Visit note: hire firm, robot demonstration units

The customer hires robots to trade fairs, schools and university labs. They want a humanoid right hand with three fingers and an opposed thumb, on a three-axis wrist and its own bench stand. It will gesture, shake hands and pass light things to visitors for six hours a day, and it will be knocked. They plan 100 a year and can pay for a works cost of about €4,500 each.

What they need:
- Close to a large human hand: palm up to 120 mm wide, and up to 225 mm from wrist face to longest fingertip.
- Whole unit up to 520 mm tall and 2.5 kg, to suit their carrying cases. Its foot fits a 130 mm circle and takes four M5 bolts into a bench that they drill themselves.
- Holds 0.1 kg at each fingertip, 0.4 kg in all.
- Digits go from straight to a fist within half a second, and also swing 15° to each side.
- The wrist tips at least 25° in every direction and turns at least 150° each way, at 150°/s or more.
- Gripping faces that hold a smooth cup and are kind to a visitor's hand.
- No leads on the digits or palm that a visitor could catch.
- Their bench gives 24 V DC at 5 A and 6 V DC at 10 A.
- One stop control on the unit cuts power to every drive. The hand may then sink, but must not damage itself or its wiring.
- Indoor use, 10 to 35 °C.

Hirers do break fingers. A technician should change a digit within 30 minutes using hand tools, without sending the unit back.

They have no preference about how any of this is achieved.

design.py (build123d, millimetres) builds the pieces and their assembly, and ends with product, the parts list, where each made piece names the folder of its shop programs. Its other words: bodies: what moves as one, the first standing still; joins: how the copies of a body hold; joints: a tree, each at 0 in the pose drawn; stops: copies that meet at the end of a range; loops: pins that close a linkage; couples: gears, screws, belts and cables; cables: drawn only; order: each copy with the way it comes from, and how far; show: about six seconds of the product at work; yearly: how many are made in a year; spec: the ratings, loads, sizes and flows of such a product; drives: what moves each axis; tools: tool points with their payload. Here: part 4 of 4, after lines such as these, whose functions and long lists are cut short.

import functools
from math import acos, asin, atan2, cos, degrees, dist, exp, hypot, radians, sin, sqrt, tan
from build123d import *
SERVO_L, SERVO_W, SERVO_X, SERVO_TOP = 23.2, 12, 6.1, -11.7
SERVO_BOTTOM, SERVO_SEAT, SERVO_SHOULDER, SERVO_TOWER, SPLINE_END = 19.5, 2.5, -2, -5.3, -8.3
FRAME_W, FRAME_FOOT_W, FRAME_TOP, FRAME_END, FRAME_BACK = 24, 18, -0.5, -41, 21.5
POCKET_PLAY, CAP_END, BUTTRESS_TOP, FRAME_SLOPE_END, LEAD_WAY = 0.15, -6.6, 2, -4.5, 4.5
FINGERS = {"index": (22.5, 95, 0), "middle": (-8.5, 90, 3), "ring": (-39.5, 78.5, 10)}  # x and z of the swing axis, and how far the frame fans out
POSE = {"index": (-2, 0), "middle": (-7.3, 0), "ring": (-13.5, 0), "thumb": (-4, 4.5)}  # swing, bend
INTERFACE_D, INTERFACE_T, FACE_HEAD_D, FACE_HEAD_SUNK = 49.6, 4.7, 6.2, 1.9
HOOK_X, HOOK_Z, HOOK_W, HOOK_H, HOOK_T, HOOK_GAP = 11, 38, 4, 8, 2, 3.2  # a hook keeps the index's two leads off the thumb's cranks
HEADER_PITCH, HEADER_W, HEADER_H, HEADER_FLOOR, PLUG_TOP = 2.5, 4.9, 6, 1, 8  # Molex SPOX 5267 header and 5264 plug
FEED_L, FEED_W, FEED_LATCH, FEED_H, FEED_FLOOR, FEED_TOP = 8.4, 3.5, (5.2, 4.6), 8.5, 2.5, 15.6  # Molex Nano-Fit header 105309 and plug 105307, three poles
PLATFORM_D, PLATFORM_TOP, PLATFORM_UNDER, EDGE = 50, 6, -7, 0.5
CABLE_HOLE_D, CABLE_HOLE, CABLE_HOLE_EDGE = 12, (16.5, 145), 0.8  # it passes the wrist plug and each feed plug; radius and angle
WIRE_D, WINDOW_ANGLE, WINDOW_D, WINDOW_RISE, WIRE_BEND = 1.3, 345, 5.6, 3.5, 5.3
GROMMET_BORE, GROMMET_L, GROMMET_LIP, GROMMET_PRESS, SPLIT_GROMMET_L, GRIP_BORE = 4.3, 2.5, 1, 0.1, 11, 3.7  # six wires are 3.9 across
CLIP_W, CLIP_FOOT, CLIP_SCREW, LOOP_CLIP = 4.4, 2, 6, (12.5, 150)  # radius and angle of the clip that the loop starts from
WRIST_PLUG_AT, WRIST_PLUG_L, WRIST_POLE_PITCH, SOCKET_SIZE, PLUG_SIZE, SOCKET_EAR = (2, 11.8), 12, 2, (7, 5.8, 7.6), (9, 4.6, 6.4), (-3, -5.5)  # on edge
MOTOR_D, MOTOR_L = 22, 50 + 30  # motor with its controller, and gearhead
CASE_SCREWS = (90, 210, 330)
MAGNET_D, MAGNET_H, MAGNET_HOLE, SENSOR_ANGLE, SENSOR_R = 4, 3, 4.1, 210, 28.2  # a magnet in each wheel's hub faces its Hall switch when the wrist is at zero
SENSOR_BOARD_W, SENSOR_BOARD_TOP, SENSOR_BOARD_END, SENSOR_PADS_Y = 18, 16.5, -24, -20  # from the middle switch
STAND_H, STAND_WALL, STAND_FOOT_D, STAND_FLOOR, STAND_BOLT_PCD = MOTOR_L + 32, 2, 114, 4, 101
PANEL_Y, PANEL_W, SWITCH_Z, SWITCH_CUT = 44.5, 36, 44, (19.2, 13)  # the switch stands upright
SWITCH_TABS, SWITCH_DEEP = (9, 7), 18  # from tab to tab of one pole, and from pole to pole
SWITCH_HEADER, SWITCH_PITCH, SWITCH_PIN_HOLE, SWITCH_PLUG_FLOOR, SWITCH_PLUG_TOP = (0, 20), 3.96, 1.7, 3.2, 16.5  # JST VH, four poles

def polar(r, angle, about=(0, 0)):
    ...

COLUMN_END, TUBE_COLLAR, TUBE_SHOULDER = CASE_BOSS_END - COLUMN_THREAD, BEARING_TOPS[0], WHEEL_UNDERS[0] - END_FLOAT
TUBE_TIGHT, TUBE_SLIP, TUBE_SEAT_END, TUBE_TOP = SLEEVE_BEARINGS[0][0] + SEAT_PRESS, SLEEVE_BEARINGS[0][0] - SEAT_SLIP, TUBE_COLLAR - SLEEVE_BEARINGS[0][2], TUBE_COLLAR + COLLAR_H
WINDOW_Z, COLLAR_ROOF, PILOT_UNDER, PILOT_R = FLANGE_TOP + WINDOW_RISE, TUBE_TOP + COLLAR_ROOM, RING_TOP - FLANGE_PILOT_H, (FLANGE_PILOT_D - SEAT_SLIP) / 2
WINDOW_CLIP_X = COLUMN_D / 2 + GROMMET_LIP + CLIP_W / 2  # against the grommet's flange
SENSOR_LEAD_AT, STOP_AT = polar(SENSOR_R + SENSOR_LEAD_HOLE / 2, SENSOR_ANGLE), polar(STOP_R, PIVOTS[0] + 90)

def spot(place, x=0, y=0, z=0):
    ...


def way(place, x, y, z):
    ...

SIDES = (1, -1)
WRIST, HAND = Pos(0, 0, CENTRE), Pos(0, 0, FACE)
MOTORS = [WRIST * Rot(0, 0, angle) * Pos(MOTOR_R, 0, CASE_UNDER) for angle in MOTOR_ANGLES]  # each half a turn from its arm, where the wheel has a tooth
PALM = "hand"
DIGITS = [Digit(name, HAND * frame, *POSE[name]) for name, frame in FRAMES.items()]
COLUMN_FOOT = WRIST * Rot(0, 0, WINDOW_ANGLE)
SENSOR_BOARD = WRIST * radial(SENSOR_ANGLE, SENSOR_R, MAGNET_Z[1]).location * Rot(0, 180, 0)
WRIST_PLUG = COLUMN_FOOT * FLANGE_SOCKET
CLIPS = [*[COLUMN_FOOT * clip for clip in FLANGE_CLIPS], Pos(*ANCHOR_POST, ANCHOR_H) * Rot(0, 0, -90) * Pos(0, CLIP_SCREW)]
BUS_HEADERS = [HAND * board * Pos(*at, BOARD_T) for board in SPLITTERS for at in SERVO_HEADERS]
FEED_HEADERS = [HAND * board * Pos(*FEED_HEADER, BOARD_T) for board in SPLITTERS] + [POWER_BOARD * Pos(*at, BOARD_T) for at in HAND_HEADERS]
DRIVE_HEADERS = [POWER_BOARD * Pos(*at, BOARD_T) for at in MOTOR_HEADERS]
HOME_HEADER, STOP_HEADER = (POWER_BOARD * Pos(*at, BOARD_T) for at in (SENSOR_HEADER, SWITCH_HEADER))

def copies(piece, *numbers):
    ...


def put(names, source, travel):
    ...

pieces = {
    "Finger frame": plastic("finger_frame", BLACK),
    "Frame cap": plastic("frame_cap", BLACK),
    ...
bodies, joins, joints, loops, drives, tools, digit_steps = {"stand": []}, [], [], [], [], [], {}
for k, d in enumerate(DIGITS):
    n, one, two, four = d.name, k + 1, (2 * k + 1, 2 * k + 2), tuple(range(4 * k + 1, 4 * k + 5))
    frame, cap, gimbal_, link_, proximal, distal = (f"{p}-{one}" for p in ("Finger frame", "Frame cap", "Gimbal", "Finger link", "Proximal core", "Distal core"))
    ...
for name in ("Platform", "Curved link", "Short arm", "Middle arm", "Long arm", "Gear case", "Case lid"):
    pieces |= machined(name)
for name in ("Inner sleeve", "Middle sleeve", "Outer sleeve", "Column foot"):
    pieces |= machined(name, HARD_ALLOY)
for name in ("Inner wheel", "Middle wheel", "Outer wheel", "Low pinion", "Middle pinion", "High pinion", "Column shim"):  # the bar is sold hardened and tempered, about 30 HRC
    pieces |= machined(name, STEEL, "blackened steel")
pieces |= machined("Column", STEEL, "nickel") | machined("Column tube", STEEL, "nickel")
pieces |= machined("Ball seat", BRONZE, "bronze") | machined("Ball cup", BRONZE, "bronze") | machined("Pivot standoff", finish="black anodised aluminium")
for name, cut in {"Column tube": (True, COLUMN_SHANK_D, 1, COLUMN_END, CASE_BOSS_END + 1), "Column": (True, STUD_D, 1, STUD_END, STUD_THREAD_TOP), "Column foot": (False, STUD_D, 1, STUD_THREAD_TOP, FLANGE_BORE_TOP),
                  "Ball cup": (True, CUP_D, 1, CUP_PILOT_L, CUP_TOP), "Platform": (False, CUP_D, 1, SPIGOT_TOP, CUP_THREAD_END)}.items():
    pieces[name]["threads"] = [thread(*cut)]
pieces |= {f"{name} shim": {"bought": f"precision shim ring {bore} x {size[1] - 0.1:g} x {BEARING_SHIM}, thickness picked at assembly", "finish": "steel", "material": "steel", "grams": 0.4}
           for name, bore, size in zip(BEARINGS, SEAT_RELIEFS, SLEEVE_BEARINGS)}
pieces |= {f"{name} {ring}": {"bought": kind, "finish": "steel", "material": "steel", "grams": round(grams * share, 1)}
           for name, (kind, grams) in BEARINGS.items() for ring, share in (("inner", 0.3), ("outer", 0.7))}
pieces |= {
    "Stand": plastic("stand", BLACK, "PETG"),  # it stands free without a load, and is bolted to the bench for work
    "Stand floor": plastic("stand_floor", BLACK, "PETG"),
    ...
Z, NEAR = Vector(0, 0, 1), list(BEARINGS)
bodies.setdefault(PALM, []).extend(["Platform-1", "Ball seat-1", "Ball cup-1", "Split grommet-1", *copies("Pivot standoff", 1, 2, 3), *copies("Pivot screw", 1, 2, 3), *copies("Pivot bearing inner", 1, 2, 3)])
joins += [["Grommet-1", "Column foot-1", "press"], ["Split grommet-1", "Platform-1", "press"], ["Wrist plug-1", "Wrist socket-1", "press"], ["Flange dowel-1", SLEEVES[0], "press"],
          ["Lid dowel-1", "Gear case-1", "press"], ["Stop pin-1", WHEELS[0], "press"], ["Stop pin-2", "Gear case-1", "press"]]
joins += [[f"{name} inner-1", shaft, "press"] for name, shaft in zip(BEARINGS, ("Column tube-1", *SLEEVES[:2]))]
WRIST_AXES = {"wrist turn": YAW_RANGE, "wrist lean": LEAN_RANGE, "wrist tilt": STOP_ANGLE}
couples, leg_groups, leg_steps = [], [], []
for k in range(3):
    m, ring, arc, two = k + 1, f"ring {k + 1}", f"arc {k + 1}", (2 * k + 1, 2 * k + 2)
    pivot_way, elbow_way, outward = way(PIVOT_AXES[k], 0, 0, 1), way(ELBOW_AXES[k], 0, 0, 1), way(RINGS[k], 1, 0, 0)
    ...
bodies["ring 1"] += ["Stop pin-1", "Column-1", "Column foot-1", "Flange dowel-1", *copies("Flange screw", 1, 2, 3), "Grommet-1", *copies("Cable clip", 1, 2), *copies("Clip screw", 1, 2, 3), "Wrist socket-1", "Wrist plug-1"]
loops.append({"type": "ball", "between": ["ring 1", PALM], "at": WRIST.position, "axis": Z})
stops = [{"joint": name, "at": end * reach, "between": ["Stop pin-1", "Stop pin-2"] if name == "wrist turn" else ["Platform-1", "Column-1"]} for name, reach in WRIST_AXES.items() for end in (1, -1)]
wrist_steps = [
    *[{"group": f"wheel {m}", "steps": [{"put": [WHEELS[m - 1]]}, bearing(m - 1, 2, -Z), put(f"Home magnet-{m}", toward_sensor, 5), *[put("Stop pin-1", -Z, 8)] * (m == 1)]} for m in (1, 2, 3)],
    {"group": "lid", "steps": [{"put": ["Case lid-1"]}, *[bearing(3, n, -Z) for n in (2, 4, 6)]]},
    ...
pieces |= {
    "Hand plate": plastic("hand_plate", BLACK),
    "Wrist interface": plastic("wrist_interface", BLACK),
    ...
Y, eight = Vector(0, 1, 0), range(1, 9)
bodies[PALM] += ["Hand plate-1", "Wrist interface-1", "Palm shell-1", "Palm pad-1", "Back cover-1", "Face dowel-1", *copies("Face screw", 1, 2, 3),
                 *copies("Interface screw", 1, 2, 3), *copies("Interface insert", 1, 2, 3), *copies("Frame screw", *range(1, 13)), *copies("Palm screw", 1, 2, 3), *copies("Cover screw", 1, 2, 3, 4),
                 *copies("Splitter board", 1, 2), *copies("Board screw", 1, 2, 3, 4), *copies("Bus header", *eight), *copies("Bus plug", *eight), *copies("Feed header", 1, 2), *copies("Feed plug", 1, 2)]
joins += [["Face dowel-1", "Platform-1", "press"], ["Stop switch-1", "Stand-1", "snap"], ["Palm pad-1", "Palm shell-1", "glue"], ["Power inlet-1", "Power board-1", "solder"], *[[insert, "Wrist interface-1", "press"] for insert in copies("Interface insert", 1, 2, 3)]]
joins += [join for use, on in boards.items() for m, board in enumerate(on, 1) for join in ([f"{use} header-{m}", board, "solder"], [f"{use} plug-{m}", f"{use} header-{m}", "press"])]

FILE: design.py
order = [
    *[step for steps in digit_steps.values() for step in steps], *wrist_steps,
    {"group": "flat splitter", "steps": [{"put": ["Splitter board-1"]}, put(copies("Bus header", *eight[:4]) + ["Feed header-1"], Z, 10)]},
    {"group": "upright splitter", "steps": [{"put": ["Splitter board-2"]}, put(copies("Bus header", *eight[4:]) + ["Feed header-2"], -Y, 10)]},
    {"group": "power board", "steps": [{"put": ["Power board-1"]}, put(copies("Feed header", 3, 4) + copies("Drive header", 1, 2, 3) + ["Home header-1", "Switch header-1", "Power inlet-1"], Z, 10)]},
    {"group": "floor", "steps": [{"put": ["Stand floor-1"]}, put("@power board", Z, 25), put(copies("Board screw", 5, 6, 7), Z, 15),
                                 put(copies("Feed plug", 3, 4) + copies("Drive plug", 1, 2, 3) + ["Home plug-1", "Switch plug-1"], Z, 15), put("Cable clip-3", Z, 10), put("Anchor screw-1", Z, 15)]},
    {"group": "interface", "steps": [{"put": ["Wrist interface-1"]}, put(copies("Interface insert", 1, 2), Y, 8), put("Interface insert-3", Z, 8)]},
    {"group": "palm", "steps": [{"put": ["Palm shell-1"]}, put("Palm pad-1", -Y, 10)]},
    {"group": "hand", "steps": [
        {"put": ["Hand plate-1"]}, put("@upright splitter", -Y, 60), put(copies("Board screw", 3, 4), -Y, 60), put("@flat splitter", Z, 8), put(copies("Board screw", 1, 2), Z, 15),
        put("@thumb", Z, 3), put(copies("Frame screw", 10, 11, 12), -Z, 15),
        *[step for k, name in enumerate(FINGERS) for step in ({"put": [f"@{name}"], "path": [-Y * 3, way(DIGITS[k].frame, 0, 0, 70)]}, put(copies("Frame screw", 3 * k + 1, 3 * k + 2, 3 * k + 3), Y, 15))],
        {"put": ["Bus plug-5"], "path": [-Y * 5.5, Z * 3, -Y * 3, Z * 9, -Y * 50]}, {"put": copies("Bus plug", 6, 7), "path": [-Y * 9, Z * 6, -Y * 50]}, put("Bus plug-8", -Y, 60),
        {"put": copies("Bus plug", *eight[:4]), "path": [Z * 9, -Y * 50]}]},
    {"put": ["Stand-1"]}, put("@drive", Z, 90), *[put(f"Stand screw-{m}", Vector(*polar(1, angle + 30)), 10) for m, angle in enumerate(CASE_SCREWS, 1)],
    put("Stop switch-1", Y, 25), put("@floor", -Z, 40), put(copies("Floor screw", 1, 2, 3), -Z, 15),
    put("@platform", Z, 20), *leg_steps, put("@interface", Z, 10), put(copies("Face screw", 1, 2, 3), Z, 15), put("Split grommet-1", Z, 15),
    put("@hand", Z, 20), put(copies("Interface screw", 1, 2), Y, 15), put("Interface screw-3", Z, 15),
    {"put": ["Feed plug-2"], "path": [-Y * 7, Z * 6, -Y * 45]}, put("Feed plug-1", Z, 10),
    {"put": ["@palm"], "path": [(0.6, -9, 0), (8.4, -21, 0), (35, -90, 10)]}, put(copies("Palm screw", 1, 2, 3), Y, 50), put("Back cover-1", Y, 45), put(copies("Cover screw", 1, 2, 3, 4), Y, 15),
]


def course(start, points, end):
    """From start to end, each (body, place, direction), through (body, place) points, which may name their direction too."""
    places, through = [Vector(start[1]), *(Vector(point[1]) for point in points), Vector(end[1])], []
    for (body, _, *named), before, at, after in zip(points, places, places[1:], places[2:]):
        through.append([body, at, named[0] if named else ((at - before).normalized() + (after - at).normalized()).normalized()])
    return [list(start), *through, list(end)]


def cable(d, finish, start, points, end):
    return {"d": d, "finish": finish, "through": course(start, points, end)}


def bundle(line, across, twists):
    """Six wires laid round a course, the first toward "across"; up to each point they twist by so many degrees a mm."""
    wires = [[] for _ in range(6)]
    for (body, at, along), (_, last, before), twist in zip(line, line[:1] + line, twists):
        spin = Axis((0, 0, 0), along)
        across = (across - (before + along) * across.dot(along) / (1 + before.dot(along))).rotate(spin, twist * (at - last).length)
        for k, wire in enumerate(wires):
            out = across.rotate(spin, 60 * k) * WIRE_D
            wire.append([body, at + out, (along + along.cross(out) * radians(twist)).normalized()])
    return wires


def backward(line):
    return [[body, at, -along] for body, at, along in line[::-1]]


def along_x(body, place, x, y=0, z=0):
    return body, spot(place, x, y, z), way(place, 1, 0, 0)


def into(body, header):
    return body, spot(header, z=HEADER_FLOOR), way(header, 0, 0, -1)


def in_palm(points):
    return [(PALM, spot(HAND, *p)) for p in points]


def round_column(body, r, angle, z):
    return body, spot(WRIST, *polar(r, angle), z)


# The two supplies, the bus adapters and the computer stand outside; their lead ends in the eight-pole inlet on the stand's back.
# 6 V, 2 A in use and 8 A with all servos stalled: inlet, one pole of the stop switch, and a 4 A fuse at the start of each of two feeds (ground, data and 6 V, one wire to a pole),
#   which run up the column to a splitter board each; from there a three-wire lead to each of four servos, which hold their own drivers and potentiometers.
# 24 V, 3 A at the motors' peak: inlet, the switch's other pole, 4 A fuse, and a six-wire lead (ground, 24 V, CAN, home input and its ground) to each gear motor with its own driver
#   and encoder; a five-wire lead (ground, 24 V, three outputs) to the sensor board, whose Hall switches reach the motors' home inputs over the power board.
# The stop switch cuts both rails. After each start the three rings turn slowly together, within the stop, until each has passed its Hall switch. There are no brakes, fans or touch sensors.
# The feeds are six single wires of 0.35 mm2, finely stranded. From the clip on the stand's floor to the one at the column's window they lie loose and take the wrist's turn as twist;
#   they are drawn through with their crimped contacts, which then snap into the wrist socket; the sensors' lead likewise. From the next clip to the platform's grommet
#   they are laid up as one loop, which takes lean and tilt only. Its two feed plugs go up through the hand plate's hole one after the other.
# The switch's four wires, of 1 mm2 and each of its own colour, are soldered to its tabs, 6 V on one pole and 24 V on the other, and end in one keyed plug.
# All leads in the stand are long enough to be plugged with the floor lying outside it.
LEAD_D, SENSOR_LEAD_D, SWITCH_WIRE_D = 1.2, 2.6, 2
LEAD_Y = SERVO_BOTTOM + POCKET_PLAY - LEAD_WAY / 2
LEAD_RUNS = {  # servo: its header, and its way through the palm
    1: (3, [(27, 17.5, 51.5), (21.5, 17.5, 45.5), (HOOK_X, FRAME_BACK - 0.9, HOOK_Z + 2), (1, 17, 38), (-5, 11.5, 37), (-9, 3, 34.5), (-10, -4.5, 28.5)]),
    2: (6, [(18.5, 17.5, 46), (HOOK_X, FRAME_BACK - 2.4, HOOK_Z + 3), (3.5, 16.5, 37.5), (-2, 10, 32), (-4.5, 6.5, 31.5), (-7.5, 0, 28.5), (-10.5, 1, 19.5)]),
    3: (8, [(-1.5, 15, 46), (-4, 11, 42), (-12, 5.5, 37), (-18, 7, 35.5)]),
    4: (1, [(-13.5, 16, 48), (-16.5, 12, 44), (-21, 6, 38), (-22.5, 2, 31.5)]),
    5: (7, [(-28, 15.5, 37.5), (-38, 4, 32), (-32.5, 1, 25), (-23.5, 5.5, 22.5)]),
    6: (2, [(-35, 13, 34), (-32, 0.5, 35), (-23.5, -6, 35), (-20.5, -7, 28)]),
    7: (5, [(-0.5, 12, 14), (-1.5, 16.5, 19.5), (-3, 15, 25), (-6, 6, 26), (-8.5, 5.5, 19)]),
    8: (4, [(9, 16, 15.5), (5, 16.5, 20), (0, 15, 25.5), (-5.5, 9, 29), (-4, -4, 29), (-4.5, -9, 29), (-7, -15.5, 27.5)]),
}
cables = []
for m, (header, run) in LEAD_RUNS.items():
    frame, x = DIGITS[(m - 1) // 2].frame, SIDES[(m - 1) % 2] * SERVO_X
    start = (PALM, spot(frame, x, LEAD_Y, SERVO_TOP - SERVO_L), way(frame, 0, 0, -1))
    cables.append(cable(LEAD_D, "black rubber", start, [(PALM, spot(frame, x, LEAD_Y, FRAME_END + 2)), *in_palm(run)], into(PALM, BUS_HEADERS[header - 1])))

# The feeds' slack under the tube; radius, angle and z of their loop, which keeps inside the links' sweep and under the platform's; their ways in the palm
SLACK = [(-15, -26, 37), (-17, -26, 50), (-14, -14, 57), (-12, -3, 53), (-8, 7, 56), (-1, 10, 65), (2, 7, 74), (0.5, 1.5, 81)]
LOOP = [(13, 180, -33), (11.5, 210, -30), (9.5, 240, -26.5), (10, 270, -22), (10.5, 305, -19), (11.5, 340, -18.5), (12.5, 10, -19), (14, 50, -20.5), (15, 85, -20.5), (16, 115, -18), (16.5, 138, -11)]
FEED_RUNS = [[(-16, 6, 16), (-18.5, 3.5, 26), (-19.5, 1.5, 31), (-19.5, -3.5, 35.5), (-19, -8.5, 35.5)], [(-8.5, 7, 14.5), (-6.5, 3, 16.5), (-5.5, -0.5, 18), (-6, -3.5, 21), (-9.5, -4, 26)]]
SLACK_TWIST, LOOP_TWIST = 1.5, 11.3
TURN_R = WRIST_PLUG_AT[1] / 2  # from the window's clip round to the socket
TURN_ABOUT = (WINDOW_CLIP_X + CLIP_W / 2, TURN_R)
tube_way = course(along_x("stand", CLIPS[2], -CLIP_W / 2, z=WINDOW_RISE), [
    along_x("stand", CLIPS[2], CLIP_W / 2, z=WINDOW_RISE), *[("stand", at) for at in SLACK],
    *[(body, spot(WRIST, z=z), Z) for body, z in (("stand", COLUMN_END - 4), ("stand", COLUMN_END + 4), ("ring 1", TUBE_SEAT_END), ("ring 1", WINDOW_Z - WIRE_BEND))],
    *[along_x("ring 1", COLUMN_FOOT * Pos(WIRE_BEND, 0, WINDOW_Z - WIRE_BEND) * Rot(0, -angle, 0), 0, z=WIRE_BEND) for angle in (45, 0)],
    *[along_x("ring 1", COLUMN_FOOT * Pos(*TURN_ABOUT, WINDOW_Z) * Rot(0, 0, angle), 0, -TURN_R) for angle in (0, 45, 90)]],
    along_x("ring 1", COLUMN_FOOT * Pos(*TURN_ABOUT, WINDOW_Z) * Rot(0, 0, 135), 0, -TURN_R))
loop_way = course(along_x("ring 1", CLIPS[1], -CLIP_W / 2, z=WINDOW_RISE), [
    along_x("ring 1", CLIPS[1], CLIP_W / 2, z=WINDOW_RISE), *[round_column("ring 1", *point) for point in LOOP[:-1]], round_column(PALM, *LOOP[-1]),
    (*round_column(PALM, *CABLE_HOLE, PLATFORM_TOP + INTERFACE_T - GROMMET_LIP - SPLIT_GROMMET_L), Z)], (*round_column(PALM, *CABLE_HOLE, PLATFORM_TOP + INTERFACE_T), Z))
below = bundle(backward(tube_way), way(COLUMN_FOOT, *polar(1, 45), 0), [SLACK_TWIST * (n in range(2, len(SLACK) + 2)) for n in range(len(tube_way))][::-1])
above = bundle(loop_way, way(CLIPS[1], 0, -1, 0), [0, 0, *[LOOP_TWIST] * len(LOOP), 0, 0])
WRIST_POLES = [(-1, 0), (-1, -1), (1, -1), (1, 0), (1, 1), (-1, 1)]  # row and pole, as the wires lie round the bundle
for k, (row, pole) in enumerate(WRIST_POLES):
    feed, pin = (row + 1) // 2, pole * row
    finish = ("white", "red", "black")[pin] + " rubber"
    socket_in, plug_out = (along_x("ring 1", WRIST_PLUG, end * WRIST_PLUG_L / 2, row * WRIST_POLE_PITCH / 2, SOCKET_SIZE[2] / 2 + pole * WRIST_POLE_PITCH) for end in (-1, 1))
    source, load = ([(body, spot(header, pin * HEADER_PITCH, 0, z), way(header, 0, 0, 1)) for z in (FEED_FLOOR, FEED_TOP)] for body, header in (("stand", FEED_HEADERS[2 + feed]), (PALM, FEED_HEADERS[feed])))
    beside = way(FEED_HEADERS[feed], pin * (WIRE_D + 0.1), 0, 0)
    cables.append(cable(WIRE_D, finish, source[0], [source[1], *backward(below[-k])], socket_in))
    cables.append(cable(WIRE_D, finish, plug_out, [*above[k], *[(body, at + beside) for body, at in in_palm(FEED_RUNS[feed])], backward(load)[0]], backward(load)[1]))

MOTOR_RUNS = [[(-4, -29, 25), (-13, -24, 21), (-10, -13, 21), (1, -9, 23), (12, -11, 25)], [(27, 6, 23), (31, -10, 21), (26, -18, 27), (18, -12, 30)], [(-22, 16, 24), (-17, 16, 19), (-7, 12, 19), (1, 2, 28), (15, 2, 27)]]
for motor, run, header in zip(MOTORS, MOTOR_RUNS, DRIVE_HEADERS):
    cables.append(cable(LEAD_D, "black rubber", ("stand", spot(motor, z=-MOTOR_L), -Z), [("stand", p) for p in run], into("stand", header)))
sensor_run = [(*SENSOR_LEAD_AT, STAND_H + 2), (*SENSOR_LEAD_AT, STAND_H - 8), *((*polar(r, SENSOR_ANGLE + turn), z) for r, turn, z in ((34, 10, 85), (24, -3, 65), (35.5, 0, 44.5), (35, 7.5, 25.5), (36.5, 45, 24), (28, 80, 25.5)))]
cables.append(cable(SENSOR_LEAD_D, "black rubber", ("stand", spot(SENSOR_BOARD, 0, SENSOR_PADS_Y, -SENSOR_LEAD_D / 2), -Z), [("stand", p) for p in sensor_run], into("stand", HOME_HEADER)))
SWITCH_RUNS = {  # from the lower tabs (in) and the upper (on), on the 24 V side; the 6 V side is their mirror image
    -1: [(1.5, 15, 44), (2, 17, 60), (6, 28, 65), (12, 36, 60), (12, 34, 46), (6, 23, 37.5)],
    1: [(4.5, 14.5, 59), (14, 20.5, 69), (21, 31, 66.5), (19, 33, 46.5), (8, 22, 37)]}
for (side, end), colour in {(-1, 1): "orange", (-1, -1): "red", (1, -1): "yellow", (1, 1): "blue"}.items():
    tab, pole = Vector(side * SWITCH_TABS[1] / 2, PANEL_Y - SWITCH_DEEP, SWITCH_Z + end * SWITCH_TABS[0] / 2), side * SWITCH_PITCH * (1 + end / 2)
    plug = [("stand", spot(STOP_HEADER, pole, 0, z), -Z) for z in (SWITCH_PLUG_TOP, SWITCH_PLUG_FLOOR)]
    cables.append(cable(SWITCH_WIRE_D, f"{colour} rubber", ("stand", tab, -Y), [*[("stand", (side * x, y, z)) for x, y, z in SWITCH_RUNS[end]], plug[0]], plug[1]))


def gesture(seconds, wrist=(0, 0, 0), **digits):
    move = dict(zip(WRIST_AXES, wrist))
    for name, drawn in POSE.items():
        move |= {f"{name} {axis}": to - now for axis, to, now in zip(("swing", "bend"), digits.get(name, drawn), drawn)}
    return {"move": move, "seconds": seconds}


CLOSED, THUMB_IN = (0, 70), (0, 58)
product = {
    "name": "Four-digit robot hand on a parallel wrist",
    "yearly": 100,
    "pieces": pieces,
    "bodies": bodies,
    "joins": joins,
    "joints": joints,
    "stops": stops,
    "loops": loops,
    "couples": couples,
    "drives": drives,
    "tools": tools,
    "cables": cables,
    "order": order,
    "spec": {"grams": 400 + 1800, "volts": 24},
    "show": [
        gesture(1.1, index=(0, 59), middle=CLOSED, ring=CLOSED, thumb=(-12, 50)),
        gesture(0.9, (11, 19, 0), index=(-6, 0), middle=CLOSED, ring=CLOSED, thumb=THUMB_IN),
        gesture(0.9, (-11, -19, 0), index=(12, 0), middle=(-18, 0), ring=CLOSED, thumb=THUMB_IN),
        gesture(1.2, (0, 0, -22), index=(0, 48), thumb=(0, 38)),
        gesture(1.2, (100, 0, 12), index=(15, 0), middle=(15, 0), ring=(15, 0), thumb=(15, 10)),
        gesture(1.2),
    ],
}
